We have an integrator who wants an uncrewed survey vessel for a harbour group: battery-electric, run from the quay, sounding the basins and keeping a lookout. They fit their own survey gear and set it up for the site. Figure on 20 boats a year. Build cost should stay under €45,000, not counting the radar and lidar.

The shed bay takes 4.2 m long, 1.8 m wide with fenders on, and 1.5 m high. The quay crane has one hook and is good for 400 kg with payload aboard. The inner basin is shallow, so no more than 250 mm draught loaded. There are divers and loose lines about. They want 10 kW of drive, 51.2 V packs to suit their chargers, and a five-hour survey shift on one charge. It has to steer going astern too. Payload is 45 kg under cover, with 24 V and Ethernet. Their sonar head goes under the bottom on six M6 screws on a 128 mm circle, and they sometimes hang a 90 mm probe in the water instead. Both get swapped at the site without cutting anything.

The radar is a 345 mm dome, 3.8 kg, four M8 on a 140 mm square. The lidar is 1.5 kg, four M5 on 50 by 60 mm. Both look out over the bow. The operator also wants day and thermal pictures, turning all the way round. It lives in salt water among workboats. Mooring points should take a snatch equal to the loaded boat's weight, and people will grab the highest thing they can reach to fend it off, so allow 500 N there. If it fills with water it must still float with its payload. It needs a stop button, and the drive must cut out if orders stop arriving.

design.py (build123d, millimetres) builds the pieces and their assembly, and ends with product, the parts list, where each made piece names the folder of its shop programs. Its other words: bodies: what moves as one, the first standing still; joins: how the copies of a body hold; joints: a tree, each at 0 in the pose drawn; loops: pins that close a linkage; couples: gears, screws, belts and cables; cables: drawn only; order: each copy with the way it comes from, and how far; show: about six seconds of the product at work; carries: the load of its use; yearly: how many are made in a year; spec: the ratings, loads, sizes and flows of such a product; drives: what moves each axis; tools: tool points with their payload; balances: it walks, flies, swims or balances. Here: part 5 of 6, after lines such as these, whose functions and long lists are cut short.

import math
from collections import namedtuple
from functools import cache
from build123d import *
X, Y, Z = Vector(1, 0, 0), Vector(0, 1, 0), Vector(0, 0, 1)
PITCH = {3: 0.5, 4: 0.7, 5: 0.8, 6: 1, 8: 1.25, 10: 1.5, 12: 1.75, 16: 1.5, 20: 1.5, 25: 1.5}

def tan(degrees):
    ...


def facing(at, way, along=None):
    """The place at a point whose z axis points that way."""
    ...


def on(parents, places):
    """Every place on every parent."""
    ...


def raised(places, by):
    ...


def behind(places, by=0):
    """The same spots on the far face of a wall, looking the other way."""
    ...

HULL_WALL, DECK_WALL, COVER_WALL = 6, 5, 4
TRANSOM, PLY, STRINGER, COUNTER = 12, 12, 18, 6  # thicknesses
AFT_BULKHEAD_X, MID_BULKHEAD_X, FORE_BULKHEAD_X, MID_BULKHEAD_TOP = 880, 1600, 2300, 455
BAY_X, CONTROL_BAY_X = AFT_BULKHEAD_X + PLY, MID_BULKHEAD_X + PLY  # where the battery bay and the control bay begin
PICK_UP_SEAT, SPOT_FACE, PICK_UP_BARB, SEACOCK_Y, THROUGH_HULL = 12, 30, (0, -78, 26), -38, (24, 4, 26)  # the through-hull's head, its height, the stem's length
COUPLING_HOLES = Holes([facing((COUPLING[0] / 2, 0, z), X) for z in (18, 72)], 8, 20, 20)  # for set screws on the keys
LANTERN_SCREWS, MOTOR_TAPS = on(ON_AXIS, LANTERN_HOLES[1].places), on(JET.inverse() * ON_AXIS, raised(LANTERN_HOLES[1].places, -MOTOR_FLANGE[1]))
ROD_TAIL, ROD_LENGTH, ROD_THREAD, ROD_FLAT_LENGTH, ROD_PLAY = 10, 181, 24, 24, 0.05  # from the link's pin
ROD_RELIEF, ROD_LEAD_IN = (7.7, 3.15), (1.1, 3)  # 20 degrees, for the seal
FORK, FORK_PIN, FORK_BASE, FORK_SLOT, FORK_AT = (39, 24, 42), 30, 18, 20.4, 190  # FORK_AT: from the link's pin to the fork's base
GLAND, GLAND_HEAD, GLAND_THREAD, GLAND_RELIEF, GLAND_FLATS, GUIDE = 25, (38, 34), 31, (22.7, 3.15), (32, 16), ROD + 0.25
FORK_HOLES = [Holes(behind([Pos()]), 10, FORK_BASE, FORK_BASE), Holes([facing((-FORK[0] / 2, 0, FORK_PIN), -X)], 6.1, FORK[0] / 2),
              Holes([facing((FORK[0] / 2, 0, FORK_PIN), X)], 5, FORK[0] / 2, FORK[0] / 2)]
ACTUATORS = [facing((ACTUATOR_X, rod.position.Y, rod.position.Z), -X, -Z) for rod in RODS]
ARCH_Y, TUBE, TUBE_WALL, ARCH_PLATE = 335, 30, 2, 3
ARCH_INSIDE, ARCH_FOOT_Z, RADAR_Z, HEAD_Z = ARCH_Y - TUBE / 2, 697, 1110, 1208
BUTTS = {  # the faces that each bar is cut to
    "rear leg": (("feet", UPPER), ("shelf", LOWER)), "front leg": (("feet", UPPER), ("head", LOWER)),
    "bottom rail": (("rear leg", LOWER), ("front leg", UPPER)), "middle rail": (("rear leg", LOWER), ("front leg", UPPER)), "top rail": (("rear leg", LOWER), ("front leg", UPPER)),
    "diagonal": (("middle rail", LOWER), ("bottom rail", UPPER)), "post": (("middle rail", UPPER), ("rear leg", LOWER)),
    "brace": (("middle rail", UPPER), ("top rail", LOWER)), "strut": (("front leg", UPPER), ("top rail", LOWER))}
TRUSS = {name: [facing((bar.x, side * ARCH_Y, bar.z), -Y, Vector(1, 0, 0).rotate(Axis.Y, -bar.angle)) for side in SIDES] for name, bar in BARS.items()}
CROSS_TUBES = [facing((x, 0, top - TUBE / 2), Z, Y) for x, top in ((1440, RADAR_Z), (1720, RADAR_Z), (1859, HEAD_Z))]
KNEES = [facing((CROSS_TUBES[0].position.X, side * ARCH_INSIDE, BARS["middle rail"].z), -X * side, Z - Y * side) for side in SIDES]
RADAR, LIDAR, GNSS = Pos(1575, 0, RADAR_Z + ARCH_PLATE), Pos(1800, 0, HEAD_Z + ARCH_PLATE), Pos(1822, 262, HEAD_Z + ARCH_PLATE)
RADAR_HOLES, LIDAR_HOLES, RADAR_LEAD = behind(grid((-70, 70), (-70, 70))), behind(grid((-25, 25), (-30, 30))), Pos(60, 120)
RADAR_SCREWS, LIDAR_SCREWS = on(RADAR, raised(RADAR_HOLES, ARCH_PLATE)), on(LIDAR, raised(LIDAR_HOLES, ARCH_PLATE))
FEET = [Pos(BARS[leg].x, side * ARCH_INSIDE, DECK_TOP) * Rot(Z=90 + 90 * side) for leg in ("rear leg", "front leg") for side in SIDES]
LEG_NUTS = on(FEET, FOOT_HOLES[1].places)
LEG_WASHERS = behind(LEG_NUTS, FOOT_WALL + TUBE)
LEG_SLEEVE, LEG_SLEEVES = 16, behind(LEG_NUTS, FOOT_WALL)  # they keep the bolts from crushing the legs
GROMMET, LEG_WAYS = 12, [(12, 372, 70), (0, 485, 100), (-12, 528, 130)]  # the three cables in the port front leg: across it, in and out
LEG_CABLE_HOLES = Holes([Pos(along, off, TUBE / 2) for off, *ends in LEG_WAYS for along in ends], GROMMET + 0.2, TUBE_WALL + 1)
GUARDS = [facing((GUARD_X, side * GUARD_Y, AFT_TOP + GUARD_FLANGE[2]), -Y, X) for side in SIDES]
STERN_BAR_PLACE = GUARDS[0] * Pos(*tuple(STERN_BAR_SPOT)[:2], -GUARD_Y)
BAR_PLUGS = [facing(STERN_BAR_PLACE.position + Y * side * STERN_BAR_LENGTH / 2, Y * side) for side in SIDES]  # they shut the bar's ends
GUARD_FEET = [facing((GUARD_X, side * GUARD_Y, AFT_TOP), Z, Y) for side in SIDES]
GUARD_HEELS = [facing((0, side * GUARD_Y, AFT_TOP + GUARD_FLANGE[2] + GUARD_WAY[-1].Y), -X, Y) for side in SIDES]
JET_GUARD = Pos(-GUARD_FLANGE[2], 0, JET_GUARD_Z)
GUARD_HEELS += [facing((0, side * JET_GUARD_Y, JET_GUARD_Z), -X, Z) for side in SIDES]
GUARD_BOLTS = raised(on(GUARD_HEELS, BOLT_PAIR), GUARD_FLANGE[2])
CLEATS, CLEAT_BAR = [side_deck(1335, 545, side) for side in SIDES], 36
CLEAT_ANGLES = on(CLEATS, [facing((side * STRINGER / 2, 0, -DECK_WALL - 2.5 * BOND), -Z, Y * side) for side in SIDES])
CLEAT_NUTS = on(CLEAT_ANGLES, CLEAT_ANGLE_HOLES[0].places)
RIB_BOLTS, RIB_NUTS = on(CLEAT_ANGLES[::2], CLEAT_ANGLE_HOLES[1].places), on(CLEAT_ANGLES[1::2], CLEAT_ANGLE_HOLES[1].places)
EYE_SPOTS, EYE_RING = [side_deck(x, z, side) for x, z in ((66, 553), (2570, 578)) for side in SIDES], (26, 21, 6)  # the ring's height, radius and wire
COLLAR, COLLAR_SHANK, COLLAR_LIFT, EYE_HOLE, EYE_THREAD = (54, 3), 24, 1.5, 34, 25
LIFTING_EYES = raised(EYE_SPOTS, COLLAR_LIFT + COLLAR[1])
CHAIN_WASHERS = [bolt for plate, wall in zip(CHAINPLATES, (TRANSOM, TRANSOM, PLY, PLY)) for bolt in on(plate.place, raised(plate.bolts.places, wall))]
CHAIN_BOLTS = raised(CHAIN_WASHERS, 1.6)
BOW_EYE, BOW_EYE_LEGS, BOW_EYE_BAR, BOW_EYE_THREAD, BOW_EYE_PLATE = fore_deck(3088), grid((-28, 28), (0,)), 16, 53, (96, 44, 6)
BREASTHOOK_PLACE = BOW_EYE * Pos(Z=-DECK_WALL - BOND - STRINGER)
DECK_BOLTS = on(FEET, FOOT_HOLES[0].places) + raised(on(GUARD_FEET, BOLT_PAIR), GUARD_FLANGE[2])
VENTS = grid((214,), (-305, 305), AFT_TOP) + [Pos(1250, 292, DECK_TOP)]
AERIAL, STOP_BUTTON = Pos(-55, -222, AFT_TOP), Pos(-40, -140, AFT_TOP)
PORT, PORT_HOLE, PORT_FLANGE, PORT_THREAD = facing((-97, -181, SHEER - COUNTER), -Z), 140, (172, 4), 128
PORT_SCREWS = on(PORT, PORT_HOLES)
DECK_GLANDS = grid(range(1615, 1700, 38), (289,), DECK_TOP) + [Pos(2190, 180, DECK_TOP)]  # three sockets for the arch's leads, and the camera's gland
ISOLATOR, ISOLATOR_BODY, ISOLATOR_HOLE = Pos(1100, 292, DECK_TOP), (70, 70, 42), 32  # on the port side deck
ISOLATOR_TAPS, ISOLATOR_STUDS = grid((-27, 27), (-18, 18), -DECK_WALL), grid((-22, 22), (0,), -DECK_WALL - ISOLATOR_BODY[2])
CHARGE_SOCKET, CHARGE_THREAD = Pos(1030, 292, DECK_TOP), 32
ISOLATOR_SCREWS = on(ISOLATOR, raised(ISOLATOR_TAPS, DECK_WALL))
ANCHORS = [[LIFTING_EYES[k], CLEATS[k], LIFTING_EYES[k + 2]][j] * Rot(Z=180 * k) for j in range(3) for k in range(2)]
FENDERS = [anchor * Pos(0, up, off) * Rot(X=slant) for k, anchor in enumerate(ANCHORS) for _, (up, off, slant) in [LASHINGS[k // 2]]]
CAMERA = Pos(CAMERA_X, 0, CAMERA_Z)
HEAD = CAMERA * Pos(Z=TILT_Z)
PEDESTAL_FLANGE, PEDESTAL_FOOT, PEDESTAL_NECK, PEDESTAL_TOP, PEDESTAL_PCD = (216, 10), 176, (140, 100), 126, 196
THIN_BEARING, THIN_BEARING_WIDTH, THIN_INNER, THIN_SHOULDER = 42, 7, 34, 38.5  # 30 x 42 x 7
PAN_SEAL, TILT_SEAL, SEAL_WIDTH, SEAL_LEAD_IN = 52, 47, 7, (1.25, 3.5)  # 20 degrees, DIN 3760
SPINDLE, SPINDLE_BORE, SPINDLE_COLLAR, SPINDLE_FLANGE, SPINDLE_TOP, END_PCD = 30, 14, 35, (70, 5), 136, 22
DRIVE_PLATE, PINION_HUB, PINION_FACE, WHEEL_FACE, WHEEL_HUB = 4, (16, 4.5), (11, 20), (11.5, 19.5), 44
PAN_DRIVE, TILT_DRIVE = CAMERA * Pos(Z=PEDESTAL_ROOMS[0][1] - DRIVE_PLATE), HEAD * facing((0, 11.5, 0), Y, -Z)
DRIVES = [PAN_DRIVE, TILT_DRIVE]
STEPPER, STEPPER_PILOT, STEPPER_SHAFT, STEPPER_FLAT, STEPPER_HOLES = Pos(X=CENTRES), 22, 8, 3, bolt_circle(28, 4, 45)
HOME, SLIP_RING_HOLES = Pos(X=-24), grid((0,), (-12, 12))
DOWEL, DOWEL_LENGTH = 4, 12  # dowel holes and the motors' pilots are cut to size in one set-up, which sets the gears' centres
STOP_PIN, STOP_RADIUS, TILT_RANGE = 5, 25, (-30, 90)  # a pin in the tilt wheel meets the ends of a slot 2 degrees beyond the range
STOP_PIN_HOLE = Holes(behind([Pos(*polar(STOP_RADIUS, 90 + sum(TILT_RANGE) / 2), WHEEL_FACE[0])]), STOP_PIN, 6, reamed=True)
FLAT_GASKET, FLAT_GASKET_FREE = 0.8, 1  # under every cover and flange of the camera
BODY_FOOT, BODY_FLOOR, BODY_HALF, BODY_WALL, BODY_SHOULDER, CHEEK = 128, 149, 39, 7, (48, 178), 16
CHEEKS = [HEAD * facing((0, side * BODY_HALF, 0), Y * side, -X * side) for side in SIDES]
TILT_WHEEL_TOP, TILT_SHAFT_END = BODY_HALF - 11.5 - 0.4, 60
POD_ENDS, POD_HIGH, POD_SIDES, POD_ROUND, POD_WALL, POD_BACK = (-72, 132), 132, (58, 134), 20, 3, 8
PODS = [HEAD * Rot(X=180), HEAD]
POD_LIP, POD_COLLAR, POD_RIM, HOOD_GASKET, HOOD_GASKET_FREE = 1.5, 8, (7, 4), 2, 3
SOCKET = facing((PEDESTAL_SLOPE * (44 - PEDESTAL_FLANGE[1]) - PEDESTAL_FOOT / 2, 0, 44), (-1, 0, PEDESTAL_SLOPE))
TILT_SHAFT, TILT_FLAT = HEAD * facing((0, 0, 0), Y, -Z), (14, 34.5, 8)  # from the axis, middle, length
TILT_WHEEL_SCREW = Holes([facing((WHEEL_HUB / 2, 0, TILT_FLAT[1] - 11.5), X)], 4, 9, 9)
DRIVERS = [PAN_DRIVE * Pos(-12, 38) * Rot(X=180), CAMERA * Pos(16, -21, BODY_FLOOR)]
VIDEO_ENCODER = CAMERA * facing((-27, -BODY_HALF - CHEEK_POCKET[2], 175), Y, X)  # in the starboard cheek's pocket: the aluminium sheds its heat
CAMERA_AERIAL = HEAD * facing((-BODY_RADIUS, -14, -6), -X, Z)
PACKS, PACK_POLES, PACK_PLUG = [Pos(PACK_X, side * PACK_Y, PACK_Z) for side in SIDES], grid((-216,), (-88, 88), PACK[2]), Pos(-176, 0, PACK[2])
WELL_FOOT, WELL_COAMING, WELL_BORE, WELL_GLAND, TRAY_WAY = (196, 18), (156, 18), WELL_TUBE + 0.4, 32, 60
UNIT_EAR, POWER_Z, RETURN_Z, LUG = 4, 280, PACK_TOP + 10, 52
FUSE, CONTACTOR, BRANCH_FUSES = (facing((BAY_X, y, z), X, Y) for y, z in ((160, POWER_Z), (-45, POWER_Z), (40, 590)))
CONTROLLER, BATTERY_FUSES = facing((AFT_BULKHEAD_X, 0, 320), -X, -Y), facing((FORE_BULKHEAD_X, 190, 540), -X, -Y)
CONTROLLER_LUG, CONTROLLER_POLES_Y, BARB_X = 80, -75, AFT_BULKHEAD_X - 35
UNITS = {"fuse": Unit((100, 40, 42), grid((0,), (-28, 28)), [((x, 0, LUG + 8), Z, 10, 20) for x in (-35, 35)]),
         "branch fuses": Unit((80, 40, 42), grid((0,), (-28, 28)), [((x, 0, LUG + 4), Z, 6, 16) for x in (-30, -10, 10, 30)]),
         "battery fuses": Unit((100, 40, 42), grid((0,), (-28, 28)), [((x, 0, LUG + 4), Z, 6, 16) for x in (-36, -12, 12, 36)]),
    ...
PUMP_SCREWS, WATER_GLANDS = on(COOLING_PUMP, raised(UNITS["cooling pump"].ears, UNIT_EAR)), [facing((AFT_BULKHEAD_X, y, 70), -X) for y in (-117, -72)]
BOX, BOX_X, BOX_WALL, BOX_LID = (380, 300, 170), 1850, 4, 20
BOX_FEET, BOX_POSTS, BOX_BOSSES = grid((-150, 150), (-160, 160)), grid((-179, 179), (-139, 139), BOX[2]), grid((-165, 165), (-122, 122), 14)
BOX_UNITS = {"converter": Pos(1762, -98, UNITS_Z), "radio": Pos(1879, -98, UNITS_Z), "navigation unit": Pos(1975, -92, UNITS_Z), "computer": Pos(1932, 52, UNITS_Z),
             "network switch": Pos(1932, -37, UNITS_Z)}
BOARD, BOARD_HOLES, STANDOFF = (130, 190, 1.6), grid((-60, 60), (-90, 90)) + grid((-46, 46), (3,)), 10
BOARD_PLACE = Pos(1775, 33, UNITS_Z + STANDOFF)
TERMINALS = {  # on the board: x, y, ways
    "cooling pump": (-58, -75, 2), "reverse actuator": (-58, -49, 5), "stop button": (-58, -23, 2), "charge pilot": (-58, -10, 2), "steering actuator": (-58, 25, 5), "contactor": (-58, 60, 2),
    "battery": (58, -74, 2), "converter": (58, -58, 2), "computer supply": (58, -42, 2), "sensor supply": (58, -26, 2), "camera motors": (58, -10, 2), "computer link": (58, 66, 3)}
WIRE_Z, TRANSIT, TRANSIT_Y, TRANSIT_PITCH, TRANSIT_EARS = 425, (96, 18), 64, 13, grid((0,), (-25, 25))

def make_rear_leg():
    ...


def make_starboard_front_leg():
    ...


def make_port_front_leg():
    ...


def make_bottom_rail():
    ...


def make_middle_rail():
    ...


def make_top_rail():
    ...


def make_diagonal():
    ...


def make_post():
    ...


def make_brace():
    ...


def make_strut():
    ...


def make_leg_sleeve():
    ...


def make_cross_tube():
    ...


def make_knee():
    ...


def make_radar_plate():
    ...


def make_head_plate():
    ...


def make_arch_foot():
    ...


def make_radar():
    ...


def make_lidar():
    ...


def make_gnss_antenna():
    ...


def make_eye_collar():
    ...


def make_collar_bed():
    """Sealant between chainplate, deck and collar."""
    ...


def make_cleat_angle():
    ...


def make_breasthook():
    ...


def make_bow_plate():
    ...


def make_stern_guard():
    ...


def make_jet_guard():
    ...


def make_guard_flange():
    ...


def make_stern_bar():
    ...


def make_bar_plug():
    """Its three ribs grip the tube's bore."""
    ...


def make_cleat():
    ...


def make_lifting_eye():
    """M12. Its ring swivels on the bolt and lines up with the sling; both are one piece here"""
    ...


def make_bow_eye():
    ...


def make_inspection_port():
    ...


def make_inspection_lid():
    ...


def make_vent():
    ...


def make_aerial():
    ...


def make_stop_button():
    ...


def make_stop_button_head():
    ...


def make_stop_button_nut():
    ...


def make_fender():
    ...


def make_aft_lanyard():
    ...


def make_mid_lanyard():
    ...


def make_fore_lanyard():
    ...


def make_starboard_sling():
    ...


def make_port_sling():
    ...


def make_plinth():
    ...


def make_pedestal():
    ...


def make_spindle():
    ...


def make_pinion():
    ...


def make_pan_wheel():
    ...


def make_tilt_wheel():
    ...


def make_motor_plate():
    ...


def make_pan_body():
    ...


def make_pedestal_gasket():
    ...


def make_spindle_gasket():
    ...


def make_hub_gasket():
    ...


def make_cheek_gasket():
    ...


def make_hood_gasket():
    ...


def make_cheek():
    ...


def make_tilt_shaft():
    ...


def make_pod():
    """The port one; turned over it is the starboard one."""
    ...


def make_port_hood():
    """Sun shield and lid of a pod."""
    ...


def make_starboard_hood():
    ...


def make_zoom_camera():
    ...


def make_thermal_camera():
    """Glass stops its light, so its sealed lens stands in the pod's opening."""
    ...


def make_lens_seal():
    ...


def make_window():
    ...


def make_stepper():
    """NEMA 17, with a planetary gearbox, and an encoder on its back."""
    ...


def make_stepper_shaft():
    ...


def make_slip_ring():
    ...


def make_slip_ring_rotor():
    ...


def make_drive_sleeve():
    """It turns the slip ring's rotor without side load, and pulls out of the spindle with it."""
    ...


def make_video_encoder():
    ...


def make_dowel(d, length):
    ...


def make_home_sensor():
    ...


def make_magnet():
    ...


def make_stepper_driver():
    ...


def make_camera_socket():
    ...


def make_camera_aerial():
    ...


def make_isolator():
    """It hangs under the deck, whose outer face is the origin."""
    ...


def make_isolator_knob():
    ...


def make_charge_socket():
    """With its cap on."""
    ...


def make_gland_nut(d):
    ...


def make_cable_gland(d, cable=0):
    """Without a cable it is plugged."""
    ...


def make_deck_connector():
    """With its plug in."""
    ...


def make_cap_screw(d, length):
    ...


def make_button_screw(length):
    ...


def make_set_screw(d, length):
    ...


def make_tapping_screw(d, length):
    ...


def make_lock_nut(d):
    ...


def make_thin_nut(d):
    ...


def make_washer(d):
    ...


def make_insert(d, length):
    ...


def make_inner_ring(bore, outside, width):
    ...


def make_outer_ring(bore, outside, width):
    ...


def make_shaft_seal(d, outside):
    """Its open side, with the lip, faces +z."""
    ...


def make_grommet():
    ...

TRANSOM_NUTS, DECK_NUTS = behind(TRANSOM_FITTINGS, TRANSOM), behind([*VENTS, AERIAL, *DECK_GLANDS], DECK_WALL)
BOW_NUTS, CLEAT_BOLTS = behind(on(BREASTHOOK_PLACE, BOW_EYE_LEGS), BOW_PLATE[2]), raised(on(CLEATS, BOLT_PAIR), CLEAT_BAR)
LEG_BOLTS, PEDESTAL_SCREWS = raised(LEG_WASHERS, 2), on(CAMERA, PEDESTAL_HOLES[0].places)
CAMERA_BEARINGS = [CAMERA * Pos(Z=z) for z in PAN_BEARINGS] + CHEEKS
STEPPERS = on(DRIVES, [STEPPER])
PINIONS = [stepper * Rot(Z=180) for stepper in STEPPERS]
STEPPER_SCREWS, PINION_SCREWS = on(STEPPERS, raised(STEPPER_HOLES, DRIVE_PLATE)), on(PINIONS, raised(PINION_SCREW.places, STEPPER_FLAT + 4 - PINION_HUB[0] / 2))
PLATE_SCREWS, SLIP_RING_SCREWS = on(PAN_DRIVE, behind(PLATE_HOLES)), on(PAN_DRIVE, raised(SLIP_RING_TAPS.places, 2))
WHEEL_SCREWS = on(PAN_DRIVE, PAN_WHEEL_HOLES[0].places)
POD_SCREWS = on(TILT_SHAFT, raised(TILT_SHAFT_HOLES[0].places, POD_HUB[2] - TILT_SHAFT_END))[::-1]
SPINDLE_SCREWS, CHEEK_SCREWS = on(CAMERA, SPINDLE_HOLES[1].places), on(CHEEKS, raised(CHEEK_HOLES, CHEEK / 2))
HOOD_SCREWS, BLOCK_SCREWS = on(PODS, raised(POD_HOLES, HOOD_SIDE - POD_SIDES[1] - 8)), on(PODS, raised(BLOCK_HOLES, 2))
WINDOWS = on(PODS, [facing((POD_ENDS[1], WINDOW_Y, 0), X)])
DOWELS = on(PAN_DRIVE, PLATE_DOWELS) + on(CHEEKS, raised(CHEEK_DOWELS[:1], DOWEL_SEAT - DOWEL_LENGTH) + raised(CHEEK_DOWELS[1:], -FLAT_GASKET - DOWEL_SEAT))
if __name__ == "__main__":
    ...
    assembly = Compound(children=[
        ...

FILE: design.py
        *[at * make_washer(8) for at in CHAIN_WASHERS],  # Chainplate washer
        *[at * make_cap_screw(8, 25) for at in CHAIN_BOLTS[:6]],  # Aft chainplate bolt
        *[at * make_cap_screw(8, 25) for at in CHAIN_BOLTS[6:]],  # Fore chainplate bolt
        *[at * make_lifting_eye() for at in LIFTING_EYES],  # Lifting eye
        *[at * make_eye_collar() for at in EYE_SPOTS],  # Eye collar
        *[at * make_collar_bed() for at in EYE_SPOTS],  # Collar bed
        *[at * make_cleat() for at in CLEATS],  # Cleat
        *[at * make_cap_screw(8, 60) for at in CLEAT_BOLTS],  # Cleat bolt
        *[at * make_cleat_angle() for at in CLEAT_ANGLES],  # Cleat angle
        *[at * make_lock_nut(8) for at in CLEAT_NUTS],  # Cleat nut
        *[at * make_cap_screw(8, 45) for at in RIB_BOLTS],  # Rib bolt
        *[at * make_lock_nut(8) for at in RIB_NUTS],  # Rib nut
        BOW_EYE * make_bow_eye(),  # Bow eye-1
        BREASTHOOK_PLACE * make_breasthook(),  # Breasthook-1
        BREASTHOOK_PLACE * make_bow_plate(),  # Bow plate-1
        *[at * make_lock_nut(BOW_EYE_BAR) for at in BOW_NUTS],  # Bow nut
        *[at * make_vent() for at in VENTS],  # Vent
        AERIAL * make_aerial(),  # Aerial-1
        *[at * make_deck_connector() for at in DECK_GLANDS[:3]],  # Deck connector
        DECK_GLANDS[3] * make_cable_gland(20, 8),  # Deck gland-1
        *[at * make_thin_nut(20) for at in DECK_NUTS],  # Deck nut
        STOP_BUTTON * make_stop_button(),  # Stop button-1
        STOP_BUTTON * make_stop_button_head(),  # Stop button head-1
        behind([STOP_BUTTON], DECK_WALL)[0] * make_stop_button_nut(),  # Stop button nut-1
        PORT * make_inspection_port(),  # Inspection port-1
        PORT * make_inspection_lid(),  # Inspection lid-1
        *[at * make_tapping_screw(4.2, 13) for at in PORT_SCREWS],  # Port screw
        ISOLATOR * make_isolator(),  # Isolator-1
        ISOLATOR * make_isolator_knob(),  # Isolator knob-1
        *[at * make_button_screw(16) for at in ISOLATOR_SCREWS],  # Isolator screw
        CHARGE_SOCKET * make_charge_socket(),  # Charge socket-1
        behind([CHARGE_SOCKET], DECK_WALL)[0] * make_gland_nut(CHARGE_THREAD),  # Charge socket nut-1
        *[at * make_stern_guard() for at in GUARDS],  # Stern guard
        JET_GUARD * make_jet_guard(),  # Jet guard-1
        *[at * make_guard_flange() for at in GUARD_FEET + GUARD_HEELS],  # Guard flange
        STERN_BAR_PLACE * make_stern_bar(),  # Stern bar-1
        *[at * make_bar_plug() for at in BAR_PLUGS],  # Bar plug
        *[at * make_cap_screw(8, 30) for at in GUARD_BOLTS],  # Guard bolt
        *[at * make_cap_screw(8, 20) for at in DECK_BOLTS],  # Deck bolt
        *[at * make_fender() for at in FENDERS],  # Ring fender
        *[at * make_aft_lanyard() for at in ANCHORS[:2]],  # Aft lanyard
        *[at * make_mid_lanyard() for at in ANCHORS[2:4]],  # Mid lanyard
        *[at * make_fore_lanyard() for at in ANCHORS[4:]],  # Fore lanyard
        Pos() * make_starboard_sling(),  # Starboard sling-1
        Pos() * make_port_sling(),  # Port sling-1

        *[at * make_rear_leg() for at in TRUSS["rear leg"]],  # Rear leg
        TRUSS["front leg"][0] * make_starboard_front_leg(),  # Starboard front leg-1
        TRUSS["front leg"][1] * make_port_front_leg(),  # Port front leg-1
        *[at * make_bottom_rail() for at in TRUSS["bottom rail"]],  # Bottom rail
        *[at * make_middle_rail() for at in TRUSS["middle rail"]],  # Middle rail
        *[at * make_top_rail() for at in TRUSS["top rail"]],  # Top rail
        *[at * make_diagonal() for at in TRUSS["diagonal"]],  # Diagonal
        *[at * make_post() for at in TRUSS["post"]],  # Post
        *[at * make_brace() for at in TRUSS["brace"]],  # Brace
        *[at * make_strut() for at in TRUSS["strut"]],  # Strut
        *[at * make_leg_sleeve() for at in LEG_SLEEVES],  # Leg sleeve
        *[at * make_grommet() for at in on(TRUSS["front leg"][1], LEG_CABLE_HOLES.places)],  # Grommet
        *[at * make_cross_tube() for at in CROSS_TUBES],  # Cross tube
        *[at * make_knee() for at in KNEES],  # Knee
        Pos(Z=RADAR_Z) * make_radar_plate(),  # Radar plate-1
        Pos(Z=HEAD_Z) * make_head_plate(),  # Head plate-1
        *[at * make_arch_foot() for at in FEET],  # Arch foot
        *[at * make_washer(10) for at in LEG_WASHERS],  # Leg washer
        *[at * make_cap_screw(10, 55) for at in LEG_BOLTS],  # Leg bolt
        *[at * make_lock_nut(10) for at in LEG_NUTS],  # Leg nut
        RADAR * make_radar(),  # Radar-1
        *[at * make_cap_screw(8, 16) for at in RADAR_SCREWS],  # Radar screw
        LIDAR * make_lidar(),  # Lidar-1
        *[at * make_cap_screw(5, 12) for at in LIDAR_SCREWS],  # Lidar screw
        GNSS * make_gnss_antenna(),  # Satellite antenna-1
        behind([GNSS], ARCH_PLATE)[0] * make_thin_nut(20),  # Antenna nut-1

        CAMERA * make_plinth(),  # Plinth-1
        *[at * make_insert(6, 12) for at in raised(PEDESTAL_SCREWS, -PEDESTAL_FLANGE[1] - FLAT_GASKET)],  # Plinth insert
        CAMERA * Pos(Z=-FLAT_GASKET) * make_pedestal_gasket(),  # Pedestal gasket-1
        CAMERA * make_pedestal(),  # Pedestal-1
        *[at * make_cap_screw(6, 20) for at in PEDESTAL_SCREWS],  # Pedestal screw
        CAMERA * SOCKET * make_camera_socket(),  # Camera socket-1
        *[at * make_outer_ring(37.8, THIN_BEARING, THIN_BEARING_WIDTH) for at in CAMERA_BEARINGS],  # Camera bearing outer ring
        *[at * make_inner_ring(SPINDLE, 37.4, THIN_BEARING_WIDTH) for at in CAMERA_BEARINGS],  # Camera bearing inner ring
        CAMERA * Pos(Z=PEDESTAL_TOP - SEAL_WIDTH) * make_shaft_seal(SPINDLE_COLLAR, PAN_SEAL),  # Pan seal-1
        CAMERA * make_spindle(),  # Spindle-1
        CAMERA * Pos(Z=SPINDLE_TOP) * make_spindle_gasket(),  # Spindle gasket-1
        *[at * make_tapping_screw(4.2, 16) for at in SPINDLE_SCREWS],  # Spindle screw
        PAN_DRIVE * make_pan_wheel(),  # Pan wheel-1
        *[at * make_cap_screw(3, 16) for at in WHEEL_SCREWS],  # Wheel screw
        PAN_DRIVE * make_motor_plate(),  # Motor plate-1
        *[at * make_cap_screw(4, 12) for at in PLATE_SCREWS],  # Plate screw
        *[at * make_stepper() for at in STEPPERS],  # Stepper
        *[at * make_stepper_shaft() for at in PINIONS],  # Stepper shaft
        *[at * make_cap_screw(3, 10) for at in STEPPER_SCREWS],  # Stepper screw
        *[at * make_pinion() for at in PINIONS],  # Pinion
        *[at * make_set_screw(3, 4) for at in PINION_SCREWS],  # Pinion screw
        PAN_DRIVE * make_slip_ring(),  # Slip ring-1
        PAN_DRIVE * make_slip_ring_rotor(),  # Slip ring rotor-1
        PAN_DRIVE * make_drive_sleeve(),  # Drive sleeve-1
        *[at * make_cap_screw(3, 6) for at in SLIP_RING_SCREWS],  # Slip ring screw
        *[at * make_home_sensor() for at in on(DRIVES, [HOME])],  # Home sensor
        *[at * make_magnet() for at in on(DRIVES, raised([HOME], WHEEL_FACE[0]))],  # Home magnet
        *[at * make_stepper_driver() for at in DRIVERS],  # Stepper driver
        VIDEO_ENCODER * make_video_encoder(),  # Video encoder-1
        *[at * make_dowel(DOWEL, DOWEL_LENGTH) for at in DOWELS],  # Dowel
        CAMERA * make_pan_body(),  # Pan body-1
        *[at * make_cheek_gasket() for at in raised(CHEEKS, -FLAT_GASKET)],  # Cheek gasket
        *[at * make_cheek() for at in CHEEKS],  # Cheek
        *[at * make_tapping_screw(4.2, 19) for at in CHEEK_SCREWS],  # Cheek screw
        *[at * make_shaft_seal(SPINDLE, TILT_SEAL) for at in raised(CHEEKS, CHEEK - SEAL_WIDTH)],  # Tilt seal
        CAMERA_AERIAL * make_camera_aerial(),  # Camera aerial-1
        TILT_SHAFT * make_tilt_shaft(),  # Tilt shaft-1
        TILT_DRIVE * make_tilt_wheel(),  # Tilt wheel-1
        TILT_DRIVE * TILT_WHEEL_SCREW.places[0] * make_set_screw(4, 8),  # Tilt wheel screw-1
        TILT_DRIVE * STOP_PIN_HOLE.places[0] * Pos(Z=-STOP_PIN_HOLE.depth) * make_dowel(STOP_PIN, 16),  # Stop pin-1
        *[at * make_hub_gasket() for at in on(PODS, [facing((0, TILT_SHAFT_END, 0), Y, X)])],  # Hub gasket
        *[at * make_pod() for at in PODS],  # Pod
        *[at * make_hood_gasket() for at in on(PODS, [facing((0, POD_SIDES[1] - HOOD_GASKET, 0), Y, X)])],  # Hood gasket
        *[at * make_cap_screw(3, 16) for at in POD_SCREWS],  # Pod screw
        PODS[0] * make_zoom_camera(),  # Zoom camera-1
        PODS[1] * make_thermal_camera(),  # Thermal camera-1
        *[at * make_tapping_screw(4.2, 13) for at in BLOCK_SCREWS],  # Camera screw
        WINDOWS[0] * make_window(),  # Glass window-1
        WINDOWS[1] * make_lens_seal(),  # Lens seal-1
        HEAD * make_starboard_hood(),  # Starboard hood-1
        HEAD * make_port_hood(),  # Port hood-1
        *[at * make_tapping_screw(4.2, 19) for at in HOOD_SCREWS],  # Hood screw
    ])


# ================================================================ the product
HULL_GREY, DECK_GREY, ARCH_BLACK, JET_BLACK, CAMERA_WHITE = "#56636f paint", "#76869f paint", "#2b3340 paint", "#22252a paint", "#f2f4f6 paint"
AL, AL_SHEET, AL_CAST, STAINLESS = "aluminium 6061-T6", "aluminium 5052-H32", "aluminium A356", "stainless steel 316"
MADE = {  # material and finish: the pieces
    ("ASA", HULL_GREY): ["Hull", "Counter", "Transom", "Well blank"], ("ASA", DECK_GREY): ["Deck", "Centre cover", "Aft hatch", "Plinth"],
    ("ASA", "black plastic"): ["Coaming", "Aft coaming", "Well foot", "Well coaming", "Well lid"], ("PVC", "grey plastic"): ["Well tube"], ("phenolic laminate", "#6b4a2b plastic"): ["Tail bush"],
    ("plywood", HULL_GREY): ["Aft bulkhead", "Mid bulkhead", "Fore bulkhead", "Aft bottom frame", "Fore bottom frame", "Lift frame", "Stringer", "Bearer", "Keelson", "Battery floor", "Control floor",
                             "Battery cradle", "Control cradle", "Payload tray", "Tray fence", "Cleat rib", "Breasthook"],
    ("foam", "#e6e0c8 plastic"): ["Aft foam", "Side foam", "Bow foam"], ("foam", "black rubber"): ["Cover gasket", "Aft gasket", "Well gasket", "Hood gasket"],  # closed-cell polyurethane, and closed-cell EPDM
    ("rubber EPDM", "black rubber"): ["Pedestal gasket", "Spindle gasket", "Cheek gasket", "Hub gasket"],
    (AL_CAST, JET_BLACK): ["Intake", "Stator", "Outlet", "Steering nozzle", "Reversing bucket"],
    (STAINLESS, "stainless steel"): ["Impeller", "Jet shaft", "Jet sleeve", "Control rod", "Eye collar"], (STAINLESS, ARCH_BLACK): ["Stern guard", "Jet guard", "Guard flange", "Stern bar"],
    ("acetal (POM)", "white plastic"): ["Wear ring", "Rod gland", "Steering link", "Reverse link"], ("brass C360", "brass"): ["Pinion"],
    (AL, "aluminium"): ["Bearing housing", "Motor lantern", "Motor bed", "Fork", "Battery bar", "Backing plate", "Cleat angle", "Heat bridge", "Spindle", "Tilt shaft", "Pan wheel", "Tilt wheel"],
    (AL_SHEET, "aluminium"): ["Grate", "Actuator beam", "Battery strap", "Chassis plate", "Motor plate", "Bow plate", "Aft chainplate", "Fore chainplate"],
    (AL, ARCH_BLACK): ["Rear leg", "Starboard front leg", "Port front leg", "Bottom rail", "Middle rail", "Top rail", "Diagonal", "Post", "Brace", "Strut", "Leg sleeve", "Cross tube", "Knee", "Arch foot"],
    (AL_SHEET, ARCH_BLACK): ["Radar plate", "Head plate"], (AL, CAMERA_WHITE): ["Pedestal", "Cheek"],
    ("PA12", CAMERA_WHITE): ["Pan body", "Pod", "Starboard hood", "Port hood"], ("PA12", "#23272e plastic"): ["Nose cap"], ("FR4", "green plastic"): ["Control board"]}
STANDARD = {  # all of stainless steel
    "ISO10642 M6x16": ["Bottom screw", "Well screw"], "ISO7380 M5x16": ["Hatch screw", "Isolator screw", "Well lid screw"], "ROD M8x272": ["Tie rod"], "ISO2338 4x12": ["Dowel"], "ISO2338 5x16": ["Stop pin"],
    "ISO4026 M3x4": ["Pinion screw"], "ISO4026 M4x8": ["Tilt wheel screw"], "ISO4026 M5x10": ["Ring screw"], "ISO4026 M8x20": ["Coupling screw"],
    "ISO4762 M3x6": ["Board screw", "Slip ring screw"], "ISO4762 M3x8": ["Unit screw"], "ISO4762 M3x10": ["Stepper screw"], "ISO4762 M3x16": ["Wheel screw", "Pod screw"],
    "ISO4762 M4x12": ["Plate screw"], "ISO4762 M4x30": ["Lid screw"], "ISO4762 M5x12": ["Lidar screw"], "ISO4762 M6x16": ["Anode screw"], "ISO4762 M6x20": ["Pedestal screw"],
    "ISO4762 M6x30": ["Housing screw"], "ISO4762 M8x40": ["Tray bolt"],
    "ISO4762 M8x16": ["Radar screw"], "ISO4762 M8x20": ["Deck bolt"], "ISO4762 M8x25": ["Lantern screw", "Beam bolt", "Aft chainplate bolt", "Fore chainplate bolt"],
    "ISO4762 M8x30": ["Bed bolt", "Guard bolt"], "ISO4762 M8x35": ["Motor bolt"], "ISO4762 M8x45": ["Rib bolt"],
    "ISO4762 M8x60": ["Cleat bolt"], "ISO4762 M8x160": ["Jet bolt"], "ISO4762 M10x25": ["Fork bolt"], "ISO4762 M10x55": ["Leg bolt"],
    "TAPPING 4.2x13": ["Chassis screw", "Camera screw", "Port screw"], "TAPPING 4.2x16": ["Spindle screw"], "TAPPING 4.2x19": ["Cheek screw", "Hood screw"],
    "TAPPING 4.8x13": ["Box screw", "Pump screw"], "TAPPING 4.8x16": ["Bulkhead screw", "Transit screw", "Floor screw"],
    "ISO7040 M8": ["Tie nut", "Cleat nut", "Rib nut"], "ISO7040 M10": ["Leg nut"], "ISO7040 M16": ["Bow nut"],
    "ISO4035 M10": ["Rod nut"], "ISO4035 M20x1.5": ["Transom nut", "Deck nut", "Antenna nut", "Payload socket nut"],
    "ISO7089 M8": ["Bed washer", "Bar washer", "Tray washer", "Chainplate washer"], "ISO7089 M10": ["Leg washer"]}


def thread(male, d, place, length, start=0, pitch=None):
    """Into the place from start to length."""
    ends = [[round(v, 3) for v in (place * Pos(Z=-z)).position] for z in (start, length)]
    return {"male": male, "d": d, "pitch": pitch or PITCH.get(d, 1.5), "from": ends[0], "to": ends[1]}


def tapped(places, d, length):
    return [thread(False, d, place, length) for place in places]


def stud(d, length, start=0):
    return [thread(True, d, Pos(), length, start)]


def bought(name, material, finish, grams, threads=None, **more):
    return {"bought": name, "material": material, "finish": finish, "grams": grams, **({"threads": threads} if threads else {}), **more}


DRIVE_MOTOR = "brushless motor 48 V, 10 kW, 4000 rpm, B14 face and feet, with Hall sensors and cupronickel cooling coil for sea water"
ACTUATOR = "electric linear actuator 24 V 90 W, 1500 N, 30 mm/s, stroke 100, with built-in H-bridge and current limit, 5 V direction and speed inputs, position output, 2500 N holding brake and settable end switches"
GEARED_STEPPER = "closed-loop stepper motor NEMA 17, 24 V, 1 A, with magnetic encoder and 27:1 planetary gearbox"
FACE_SEAL = "mechanical face seal 20 mm, EN 12756, carbon on silicon carbide, with NBR bellows and stainless spring"
SHAFT_BEARING, VALVE = "sealed stainless ball bearing 6004-2RS, 20 x 42 x 12, greased for life", "elbow seacock, female M16 x 1.5, with ball valve, ISO 9093, hose 10"
BONDS = {"Transom bond": 70, "Aft bulkhead bond": 590, "Mid bulkhead bond": 75, "Aft frame bond": 55, "Fore frame bond": 50, "Fore bulkhead bond": 70, "Lift frame bond": 65}  # grams
BEADS = {"Seam bond": 3100, "Transom bead": 45, "Aft bulkhead bead": 50, "Fore bulkhead bead": 50, "Lift frame bead": 50}
RIB_BONDS, SEALANT = {"Starboard rib bond": 35, "Port rib bond": 35}, "polyurethane marine sealant, for use under water"
INSPECTION_PORT = "screw-in inspection port 5 inch, with O-ring, for a hole of 140"
SLIP_RING, THIN_SECTION = "capsule slip ring 12.4 mm, 12 ways, 2 A, four of them for 100 Mbit Ethernet, with plugs", "sealed ball bearing 61806-2RS, 30 x 42 x 7"
STOP, ENCLOSURE = "emergency stop button 22 mm, 30 mm head, twist release, 1 NC, IP67", "die-cast aluminium enclosure 380 x 300 x 190, IP67, with clear sealed lid"
BATTERY_SWITCH = "two-circuit battery isolator switch 60 V, 300 A and 30 A, panel mount, with detent, IP67"
BOUGHT = {
    "Hatch insert": {"bought": "INSERT M5x8"}, "Plinth insert": {"bought": "INSERT M6x12"}, "Well lid insert": {"bought": "INSERT M5x8"}, "Well insert": {"bought": "INSERT M6x12"},
    "Home magnet": {"bought": "MAGNET 6x3"}, "O-ring": {"bought": "ORING 44x2"},
    **{name: bought("two-part polyurethane structural adhesive, non-sag, for gaps to 25 mm, open 60 minutes", "polyurethane rubber", "#4b5560 rubber", grams) for name, grams in (BONDS | BEADS | RIB_BONDS).items()},
    "Intake bed": bought(SEALANT, "polyurethane rubber", "#4b5560 rubber", 55), "Collar bed": bought(SEALANT, "polyurethane rubber", "#4b5560 rubber", 12),
    "Motor chock": bought("pourable epoxy chocking resin", "epoxy resin", "#d9772b plastic", 50),
    "Face seal seat": bought(FACE_SEAL, "silicon carbide", "dark grey plastic", 12), "Face seal head": bought(FACE_SEAL, "stainless steel", "stainless steel", 38),
    "Slinger": bought("slinger ring for a shaft of 20, 32 x 2, nbr", "rubber", "black rubber", 1.2), "Drive sleeve": bought("silicone sleeve for a shaft of 7 and a bore of 14, 10 long", "silicone", "white rubber", 1.4),
    "Shaft bearing outer ring": bought(SHAFT_BEARING, "stainless steel", "ground steel", 44), "Shaft bearing inner ring": bought(SHAFT_BEARING, "stainless steel", "ground steel", 25),
    "Rod seal": bought("hydraulic rod seal 16 x 24 x 5, polyurethane u-cup, 400 bar", "polyurethane 93 shore a", "blue plastic", 1.2),
    "Rod circlip": bought("bore circlip DIN 472 24 x 1.2, groove 25.2 x 1.3", "stainless spring steel", "stainless steel", 1.4),
    "Rod gland nut": bought("gland lock nut M25 x 1.5", "PA6", "black plastic", 3, tapped([Pos(Z=5)], GLAND, 5)),
    "Link washer": bought("shim washer DIN 988 8 x 14 x 1, stainless A4", STAINLESS, "stainless steel", 0.8),
    "Motor washer": bought("heavy washer DIN 7349 8.4 x 21 x 4, stainless A4", STAINLESS, "stainless steel", 9),
    "Grommet": bought("rubber grommet for a 12 mm hole, 12 x 8, 2 mm panel", "rubber", "black rubber", 0.95, flexible=True),
    "Pan seal": bought("rotary shaft seal 35 x 52 x 7, type A, nbr", "rubber", "black rubber", 17),
    "Tilt seal": bought("rotary shaft seal 30 x 47 x 7, type A, nbr", "rubber", "black rubber", 15),
    "Camera bearing outer ring": bought(THIN_SECTION, "bearing steel", "ground steel", 12), "Camera bearing inner ring": bought(THIN_SECTION, "bearing steel", "ground steel", 13),
    "Shaft circlip": bought("shaft circlip DIN 471 20 x 1.2, groove 19 x 1.3", "stainless spring steel", "stainless steel", 1.3),
    "Bore circlip": bought("bore circlip DIN 472 42 x 1.75, groove 44.5 x 1.85", "stainless spring steel", "stainless steel", 5.4),
    "Key": bought("parallel key DIN6885 A 6 x 6 x 25, stainless A4", STAINLESS, "stainless steel", 7),
    "Pivot bush": bought("flanged plain bush 10 x 12 x 7, flange 18, plastic", "filled pa6 with solid lubricant", "dark grey plastic", 0.6),
    "Pivot screw": bought("shoulder screw 10 x 10, M8, ISO 7379, stainless A4", STAINLESS, "stainless steel", 20, stud(8, 13, 2.5)),
    "Link screw": bought("shoulder screw 8 x 10, M6, ISO 7379, stainless A4", STAINLESS, "stainless steel", 11, stud(6, 11, 2.5)),
    "Fork pin": bought("shoulder screw 6 x 30, M5, ISO 7379, stainless A4", STAINLESS, "stainless steel", 10, stud(5, 9.5, 2.5)),
    "Anode": bought("zinc disc anode 44 x 12", "zinc", "zinc", 100),
    "Coupling": bought("jaw coupling size 28, 95 N m, hubs bored 20 with keyway", "aluminium", "aluminium", 620, tapped(COUPLING_HOLES.places, 8, 20)),  # two hubs and a spider as one piece
    "Drive motor": bought(DRIVE_MOTOR, "aluminium and steel", "#3c4754 paint", 18700, tapped(MOTOR_TAPS, 8, 16)),
    "Drive motor rotor": bought(DRIVE_MOTOR, "steel", "ground steel", 270),  # the rotor's mass counts with the case
    "Actuator": bought(ACTUATOR, "aluminium and zinc", "aluminium", 1150), "Actuator rod": bought(ACTUATOR, "stainless steel", "chrome", 280),
    "Motor controller": bought("brushless motor controller 48 V, 300 A, CAN, with cupronickel cooling tube for sea water", "aluminium", "aluminium", 3200),
    "Cooling pump": bought("self-priming diaphragm pump 24 V 30 W, 5 l/min, with inlet strainer", "PP", "black plastic", 900),
    "Bilge pump": bought("slim automatic bilge pump 24 V 36 W, 40 l/min, with its own level switch and check valve", "ABS", "#c8372d plastic", 420),
    "Water pick-up": bought(VALVE, "PA6-GF30", "black plastic", 52, tapped(behind([Pos()]), 16, 15)), "Seacock lever": bought(VALVE, "PA6-GF30", "red plastic", 6),
    "Through-hull": bought("through-hull M16 x 1.5 x 26, flat head with hexagon socket, ISO 9093", "PA6-GF30", "black plastic", 7, stud(16, THROUGH_HULL[2])),
    "Cold plate": bought("cold plate 240 x 200 x 8 with cupronickel tube, hose 10", "aluminium", "aluminium", 1050),
    "Cooling fitting": bought("skin fitting M20 x 1.5, hose 10", "PA6-GF30", "black plastic", 22, stud(20, GLAND_THREAD)),
    "Bilge fitting": bought("skin fitting M20 x 1.5, hose 16", "PA6-GF30", "black plastic", 16, stud(20, GLAND_THREAD)),
    "Drain plug": bought("transom drain with screw plug M20 x 1.5", "PA6-GF30", "black plastic", 22, stud(20, GLAND_THREAD)),  # socket and plug as one piece
    "Bar plug": bought("ribbed EPDM plug for round tube 16 x 1.5", "rubber EPDM", "black rubber", 2),
    "Drive battery": bought("sealed lithium iron phosphate battery 25.6 V 140 Ah, IP67, with shrouded poles, protection board, thermistors and CAN", "ABS case", "#2f3b4c plastic", 33000),
    "Control battery": bought("sealed lithium iron phosphate battery 25.6 V 20 Ah, with protection board and thermistor", "ABS case", "#2f3b4c plastic", 5200),
    "Main fuse": bought("fuse 250 A 80 V in covered holder", "PC", "dark grey plastic", 260),
    "Branch fuses": bought("covered fuse block 80 V, two separate ways, with fuses of 60 A and 10 A", "PC", "dark grey plastic", 140),
    "Battery fuses": bought("covered fuse block 32 V, three ways, with fuses of 25 A, 4 A and 4 A", "PC", "dark grey plastic", 150),
    "Payload socket": bought("circular panel socket M20, keyed, 24 V 3 A and Ethernet, IP68, with cap", "PA6", "black plastic", 25, stud(20, 24)),
    "Charge socket": bought("charging socket 60 V 50 A, 2 touch-proof poles and a pilot switch that the plug opens, keyed, M32, IP68, with cap", "PA6", "black plastic", 90, stud(CHARGE_THREAD, 17)),
    "Charge socket nut": bought("gland lock nut M32 x 1.5", "PA6", "black plastic", 4, tapped([Pos(Z=5)], CHARGE_THREAD, 5)),
    "Isolator": bought(BATTERY_SWITCH, "PC", "black plastic", 360, tapped(ISOLATOR_TAPS, 5, 13)), "Isolator knob": bought(BATTERY_SWITCH, "PC", "red plastic", 12),
    "Contactor": bought("sealed contactor 300 A, coil 24 V 3 W, with precharge resistor", "PA6-GF30", "black plastic", 430),
    "Power gland": bought("cable gland M25 x 1.5, long thread, IP68", "PA6", "black plastic", 16, stud(25, 17)),
    "Hose gland": bought("cable gland M32 x 1.5, long thread, IP68", "PA6", "black plastic", 24, stud(32, 17)),
    "Power gland nut": bought("gland lock nut M25 x 1.5", "PA6", "black plastic", 3, tapped([Pos(Z=5)], 25, 5)),
    "Water gland": bought("cable gland M25 x 1.5, long thread, IP68", "PA6", "black plastic", 16, stud(25, 17)),
    "Water gland nut": bought("gland lock nut M25 x 1.5", "PA6", "black plastic", 3, tapped([Pos(Z=5)], 25, 5)),
    "Hose gland nut": bought("gland lock nut M32 x 1.5", "PA6", "black plastic", 4, tapped([Pos(Z=5)], 32, 5)),
    "Well gland": bought("split cable gland M32 x 1.5 for leads with plugs, long thread, IP68, with blanking plug", "PA6", "black plastic", 34, stud(WELL_GLAND, 17)),
    "Well gland nut": bought("gland lock nut M32 x 1.5", "PA6", "black plastic", 4, tapped([Pos(Z=5)], WELL_GLAND, 5)),
    "Inspection port": bought(INSPECTION_PORT, "ASA", "grey plastic", 90, [thread(False, PORT_THREAD, Pos(Z=12), 12 + COUNTER, pitch=4)]),
    "Inspection lid": bought(INSPECTION_PORT, "ASA", "grey plastic", 110, [thread(True, PORT_THREAD, Pos(Z=12), 16, pitch=4)]),
    "Deck gland": bought("cable gland M20 x 1.5, long thread, IP68", "PA6", "black plastic", 11, stud(20, 17)),
    "Deck connector": bought("keyed feed-through socket M20, IP68, with a field-wired plug", "brass", "black plastic", 55, stud(20, 17)),  # socket and plug as one piece
    "Cable transit": bought("split cable entry frame for leads with plugs, 7 ways, cables to 8 mm, with blanking plugs", "PA6", "black plastic", 45),
    "Tee nut": bought("tee nut M8 x 11, four prongs, stainless", STAINLESS, "stainless steel", 6, [thread(False, 8, Pos(), 9.5, -1.5)]),
    "Echo sounder": bought("in-hull echo sounder 200 kHz, 24 V 3 W", "PVC", "black plastic", 450),
    "Control box": bought(ENCLOSURE, "aluminium", "light grey paint", 3900, tapped(BOX_POSTS, 4, 12)), "Control box lid": bought(ENCLOSURE, "PC", "clear", 700),
    "Converter": bought("isolated DC-DC charger 48 V to 28 V, 240 W", "aluminium", "aluminium", 480),
    "Radio": bought("mesh data radio 24 V 10 W, Ethernet", "aluminium", "black paint", 220),
    "Navigation unit": bought("satellite and inertial navigation unit 24 V 3 W", "aluminium", "#b03a2e paint", 240),
    "Computer": bought("fanless industrial computer 24 V 30 W, with CAN, RS-485 and two powered Ethernet ports", "aluminium", "dark grey paint", 1400),
    "Network switch": bought("industrial Ethernet switch 24 V 5 W, 6 ports, each with an electronically fused 24 V outlet of up to 3 A", "aluminium", "dark grey paint", 320),
    "Standoff": bought("brass board spacer M3, 10 long, with stud", "brass", "brass", 2, stud(3, 6) + tapped([Pos(Z=STANDOFF)], 3, 7)),
    # rails and stem guard come straight and are bent on as they are fitted
    "Starboard rub rail": bought("rub rail, grooved D profile 29 x 28, cut to length", "rubber EPDM", "#1f2630 rubber", 2500),
    "Port rub rail": bought("rub rail, grooved D profile 29 x 28, cut to length", "rubber EPDM", "#1f2630 rubber", 2500),
    "Stem guard": bought("self-adhesive keel guard strip, 4 mm", "rubber EPDM", "#2a3340 rubber", 550),
    "Lifting eye": bought("swivelling eye bolt M12, 500 kg in any direction, stainless", STAINLESS, "stainless steel", 167, stud(12, EYE_THREAD)),
    "Cleat": bought("two-bolt mooring cleat 310 mm", STAINLESS, "stainless steel", 480),
    "Bow eye": bought("bow U-bolt M16 with welded plate, stainless A4-70", STAINLESS, "#3a4048 paint", 600, [thread(True, BOW_EYE_BAR, leg, BOW_EYE_THREAD, 20, pitch=2) for leg in BOW_EYE_LEGS]),
    "Vent": bought("membrane deck vent M20 x 1.5", "ASA", DECK_GREY, 25, stud(20, 17)),
    "Aerial": bought("whip aerial 1.4 GHz, M20 base", "PA6-GF30", "dark grey plastic", 70, stud(20, 17)),
    "Stop button": bought(STOP, "PA6", "black plastic", 30, stud(22, 14)), "Stop button head": bought(STOP, "PA6", "red plastic", 9),
    "Stop button nut": bought(STOP, "PA6", "grey plastic", 4, tapped([Pos(Z=6)], 22, 6)),
    "Ring fender": bought("ring fender 225 mm", "foam", "#e8603c plastic", 220),
    **{f"{where} lanyard": bought(f"braided polyester cord 6 mm, {length} m", "polyester cord", "#d8d4c8 fabric", grams) for where, length, grams in (("Aft", 0.4, 10), ("Mid", 0.3, 9), ("Fore", 0.3, 8))},
    **{f"{side} sling": bought("two-leg woven band sling 1 t, 2 x 2.1 m, with crane loop", "fabric", "#b3ab96 fabric", 950) for side in ("Starboard", "Port")},

    "Radar": bought("solid-state dome radar 345 mm, 24 V 17 W", "ASA", "#3d4859 plastic", 3800, tapped(RADAR_HOLES, 8, 18)),
    "Lidar": bought("solid-state lidar 24 V 15 W, IP67", "aluminium", "#5b8fcb paint", 1500, tapped(LIDAR_HOLES, 5, 12)),
    "Satellite antenna": bought("active satellite antenna, M20 stud", "ASA", "light grey plastic", 120, stud(20, 18)),
    "Camera socket": bought("circular connector M16, 12 poles, keyed, IP68, with its plug", "brass", "black plastic", 60, stud(16, 10)),  # socket and plug as one piece
    "Stepper": bought(GEARED_STEPPER, "steel", "black paint", 310, tapped(STEPPER_HOLES, 3, 7)), "Stepper shaft": bought(GEARED_STEPPER, "steel", "ground steel", 12),
    "Slip ring": bought(SLIP_RING, "PC", "black plastic", 9), "Slip ring rotor": bought(SLIP_RING, "PC", "black plastic", 4),
    "Home sensor": bought("Hall home switch 6 mm", "PA6", "black plastic", 2),
    "Stepper driver": bought("potted closed-loop stepper driver 24 V 2 A, with CAN, encoder and home inputs", "ABS", "#24527a plastic", 25),
    "Video encoder": bought("potted two-channel network video encoder 24 V 4 W, with Ethernet, 2.4 GHz service radio and feeds for two cameras", "aluminium", "black paint", 30),
    "Camera aerial": bought("elbow stub aerial 2.4 GHz", "TPU", "black plastic", 30),
    "Zoom camera": bought("30x zoom camera block, full HD, 24 V 5 W", "aluminium", "black paint", 300),
    "Thermal camera": bought("thermal camera core 640 x 512 with sealed germanium lens, 24 V 2 W", "aluminium", "black paint", 230),
    "Glass window": bought("glass window 60 x 3", "glass", "clear", 21), "Lens seal": bought("sealing ring 50 x 60 x 3", "rubber EPDM", "black rubber", 3)}
PIECES = {name: {"folder": name.lower().replace(" ", "_"), "material": material, "finish": finish} for (material, finish), names in MADE.items() for name in names}
PIECES |= {name: {"bought": size, "finish": "stainless steel"} for size, names in STANDARD.items() for name in names} | BOUGHT
PIECES["Control rod"]["threads"] = [thread(True, 10, Pos(Z=ROD_LENGTH + ROD_THREAD), ROD_THREAD - ROD_RELIEF[1])]
PIECES["Fork"]["threads"] = tapped(FORK_HOLES[0].places, 10, FORK_BASE)


def each(name, last=1, first=1):
    return [f"{name}-{k}" for k in range(first, last + 1)]


def one(*names):
    return [f"{name}-1" for name in names]


def numbers(v):
    return [round(a, 4) for a in v]


def joined(how, first, *others):
    return [[first, other, how] for other in others]


def paired(how, firsts, seconds):
    return [[a, b, how] for a, b in zip(firsts, seconds)]


def put(copies, way, travel):
    return {"put": [copies] if isinstance(copies, str) else copies, "from": numbers(way), "travel": travel}


def fitted(name, places, travel, last=None, first=1):
    """Steps for copies that go in along the z of their places, one step for each direction."""
    ways = {}
    for k, place in list(enumerate(places, 1))[first - 1:last]:
        ways.setdefault(tuple(numbers(Plane(place).z_dir)), []).append(f"{name}-{k}")
    return [put(copies, way, travel) for way, copies in ways.items()]


def group(name, first, *steps, way=None, travel=None, path=None):
    """Built on the bench, then put in as one."""
    return [{"group": name, "steps": [{"put": [first]}, *steps]}, {"put": ["@" + name], "path": path} if path else put("@" + name, way, travel)]


def bearing(name, k):
    return [f"{name} bearing outer ring-{k}", f"{name} bearing inner ring-{k}"]


def poured(*copies):
    return [{"put": [copy], "in_place": "poured"} for copy in copies]


def under_deck(name, places, lift):
    """Steps for copies that lie beside the hatch: they leave upward, inboard, and up through it."""
    return [{"put": [f"{name}-{k}"], "path": [[0, 0, lift], [0, -math.copysign(120, at.position.Y), 0], [0, 0, 400]]} for k, at in enumerate(places, 1)]


def truss(k):
    """The copies of the starboard (1) or port (2) truss, by bar."""
    return {name: f"{name.capitalize()}-{k}" for name in BUTTS} | {"front leg": ("Starboard front leg-1", "Port front leg-1")[k - 1]}


def cable(d, *corners, finish="black rubber", bodies=("hull",)):
    """Along straights between corners, with bends of over three diameters; bodies: for each corner, the last for all that follow."""
    points, body = [Vector(p) for p in corners], lambda k: bodies[min(k, len(bodies) - 1)]
    ways = [(b - a).normalized() for a, b in zip(points, points[1:])]
    spots = [(0, points[0], ways[0])]
    for k, (before, after) in enumerate(zip(ways, ways[1:]), 1):
        reach = 3.6 * d * tan(before.get_angle(after) / 2)
        spots += [(k, points[k] - before * reach, before), (k, points[k] + after * reach, after)]
    spots.append((len(ways), points[-1], ways[-1]))
    return {"d": d, "finish": finish, "through": [[body(k), [round(a, 1) for a in at], numbers(way)] for k, at, way in spots]}


def point(place, x=0, y=0, z=0):
    return (place * Pos(x, y, z)).position


def lane(k, side=1):
    """The y of a way through the cable transits, counted from the centreline."""
    return side * (TRANSIT_Y + (k - 3) * TRANSIT_PITCH)


def terminal(name):
    x, y, ways = TERMINALS[name]
    return point(BOARD_PLACE, x, y + 2.54 * (ways % 2), BOARD[2])


def top_of(name, x, y, up=0):
    return point(BOX_UNITS[name], x, y, UNITS[name].size[2] + up)


def from_box(end, y, x=BOX_X - BOX[0] / 2 + 25):
    """From a terminal in the control box up to the level of the transits and into its lane."""
    return [end, Vector(end.X, end.Y, WIRE_Z - 36 * (abs(end.X - x) < 60)), (x, y, WIRE_Z)]


def loom(end, k, side, corners):
    """From the control box over the mid bulkhead and aft under a side deck, clear of the batteries; a corner without y keeps to its lane."""
    y, z, rise = lane(k, side), LOOM_Z - 7 * k, CONTROL_BAY_X + 22
    return [*from_box(end, y), (rise, y, WIRE_Z), (rise, y, z), (rise, side * LOOM_Y, z), (DROP_X, side * LOOM_Y, z), (DROP_X, y, z), *((a, y if b is None else b, c) for a, b, c in corners)]


def from_board(name, k, *corners):
    return cable(6, *loom(terminal(name), k, 1, corners))


def signal(end, k, *corners):
    return cable(5, *loom(end, k, -1, corners), finish="#6f7680 rubber")


def jumper(a, b):
    return cable(4, a, (a.X, a.Y, 392), (b.X, b.Y, 392), b)


def from_deck(end, k, gland, level_z, *corners):
    """From the control box forward through its transit and up to a socket or gland in the deck."""
    y, turn, at = (k - 3) * TRANSIT_PITCH, BOX_X + BOX[0] / 2 + 50, gland.position
    return cable(6, *from_box(end, y, BOX_X + BOX[0] / 2 - 25), (turn, y, WIRE_Z), (turn, y, level_z), (at.X, at.Y, level_z), *corners)


def to_bilge_pump(k, stud_x, *corners):
    """From its own fuse beside the control battery, aft along the port loom."""
    start, z = point(BATTERY_FUSES, stud_x, -3, LUG), LOOM_Z - 7 * k
    return cable(6, start, (start.X, start.Y, z), (FORE_BOX_X, LOOM_Y, z), (DROP_X, LOOM_Y, z), (DROP_X, lane(6), z), *corners)


def up_the_arch(k, socket, last=None):
    """From a deck socket through the port front leg to a socket that looks down; its lower plug is wired on once it is drawn in.
    last: the y at which it rises straight to one that is near."""
    off, top, low = LEG_WAYS[k]
    upper, lower = (point(TRUSS["front leg"][1], along, off) for along in (top + 1.6, low - 1.6))  # its bends begin in the grommets
    across_the_arch = [(upper.X, last, upper.Z)] if last else [(upper.X, upper.Y - 45, upper.Z), (socket.X, socket.Y, upper.Z)]
    return cable(6, point(DECK_GLANDS[k], z=34), point(DECK_GLANDS[k], z=52), (lower.X, DECK_GLANDS[k].position.Y, lower.Z), lower, upper, *across_the_arch, socket)


POLE_X, LUG_X, CONTROLLER_X, FORE_BOX_X = point(PACKS[0] * PACK_POLES[0]).X, BAY_X + LUG, AFT_BULKHEAD_X - CONTROLLER_LUG, BOX_X + BOX[0] / 2
ACTUATOR_LEADS = [point(actuator, -34, 0, 3) for actuator in ACTUATORS]
INNER_POLE, OUTER_POLE = (point(PACKS[1] * pole).Y for pole in PACK_POLES)
LOOM_Y, LOOM_Z, DROP_X, BRANCH_Z = 320, 540, 1010, BRANCH_FUSES.position.Z
AFT = (DROP_X, None, WIRE_Z)  # on through the aft bulkhead
POWER = {"finish": "#e06a1b rubber"}
HOSE, HOSE_Y = {"finish": "#3b6ea5 rubber"}, [gland.position.Y for gland in WATER_GLANDS]
RISER_X, CAMERA_LEAD = 1045, top_of("network switch", 55, 0)
# Supply rails
# 51.2 V, 210 A (300 A peak), two packs in series: 50 mm2 cables by main fuse, isolator and contactor to the motor controller; three phases and a Hall lead to the drive motor.
#   The charge socket (50 A) has a 60 A fuse ahead of the isolator, so the packs charge with the boat switched off; the converter (5 A) has a 10 A fuse behind it.
# 25.6 V, control battery, with a fuse block 0.2 m away: 4 A to each bilge pump (1.5 A), always live and worked by its own level switch; 25 A by the isolator's second pole to the control board.
# 25.6 V, 17 A at most, on the board behind 20 A, and fed by the converter through 15 A. Its fuses: 5 A computer with radio and navigation unit (1.7 A); 7.5 A network switch (4.4 A);
#   3 A cooling pump (1.2 A); 1 A stop loop; and behind the stop relay 5 A for each actuator (3.6 A, by its own H-bridge; direction, speed and position to the board's controller) and 3 A for the camera's steppers (2 A at most).
# 24 V from the network switch, each outlet fused by itself: radar 17 W, lidar 15 W, echo sounder 3 W, the camera's video 11 W, payload socket 60 W.
#   In the camera each driver takes its stepper, encoder and home switch; beyond the slip ring the video encoder takes both cameras and the aerial.
# Stop circuit: the stop button and the charge socket's pilot switch lie in series and feed the contactor's coil and the stop relay, so either cuts all five drives.
#   A monostable holds the coil's low side only while the board's controller pulses it, which it does while orders arrive: it drops 0.2 s after the last pulse.
# 5 V, 0.5 A, from the board's converter: its controller and watchdog. RS-485 joins computer and board; CAN the computer, the motor controller, both packs and the stepper drivers.
# A thin cable holds all the cores of its load; lugs, plugs, ties and the two clips on each hose end are left off
CABLES = [
    cable(14, (POLE_X, 5 - INNER_POLE, RETURN_Z), (POLE_X, INNER_POLE - 5, RETURN_Z), **POWER),
    *(cable(14, *start, (RISER_X, start[-1][1], POWER_Z), (RISER_X, start[-1][1], 562), point(ISOLATOR * stud, z=-81), point(ISOLATOR * stud, z=-15), **POWER)
      for start, stud in zip(([(LUG_X, 120, POWER_Z), (LUG_X, 60, POWER_Z)], [(LUG_X + 8, -27, POWER_Z)]), ISOLATOR_STUDS)),
    cable(14, (POLE_X - 5, OUTER_POLE, RETURN_Z), (LUG_X, OUTER_POLE, RETURN_Z), (LUG_X, 199, POWER_Z + 3), **POWER),
    cable(14, (LUG_X, -68, POWER_Z), (LUG_X, -140, POWER_Z), (CONTROLLER_X, -140, POWER_Z), (CONTROLLER_X, CONTROLLER_POLES_Y - 5, POWER_Z), **POWER),
    cable(14, (POLE_X - 5, -OUTER_POLE, RETURN_Z), (CONTROLLER_X, -OUTER_POLE, RETURN_Z), (CONTROLLER_X, CONTROLLER_POLES_Y - 5, RETURN_Z)),
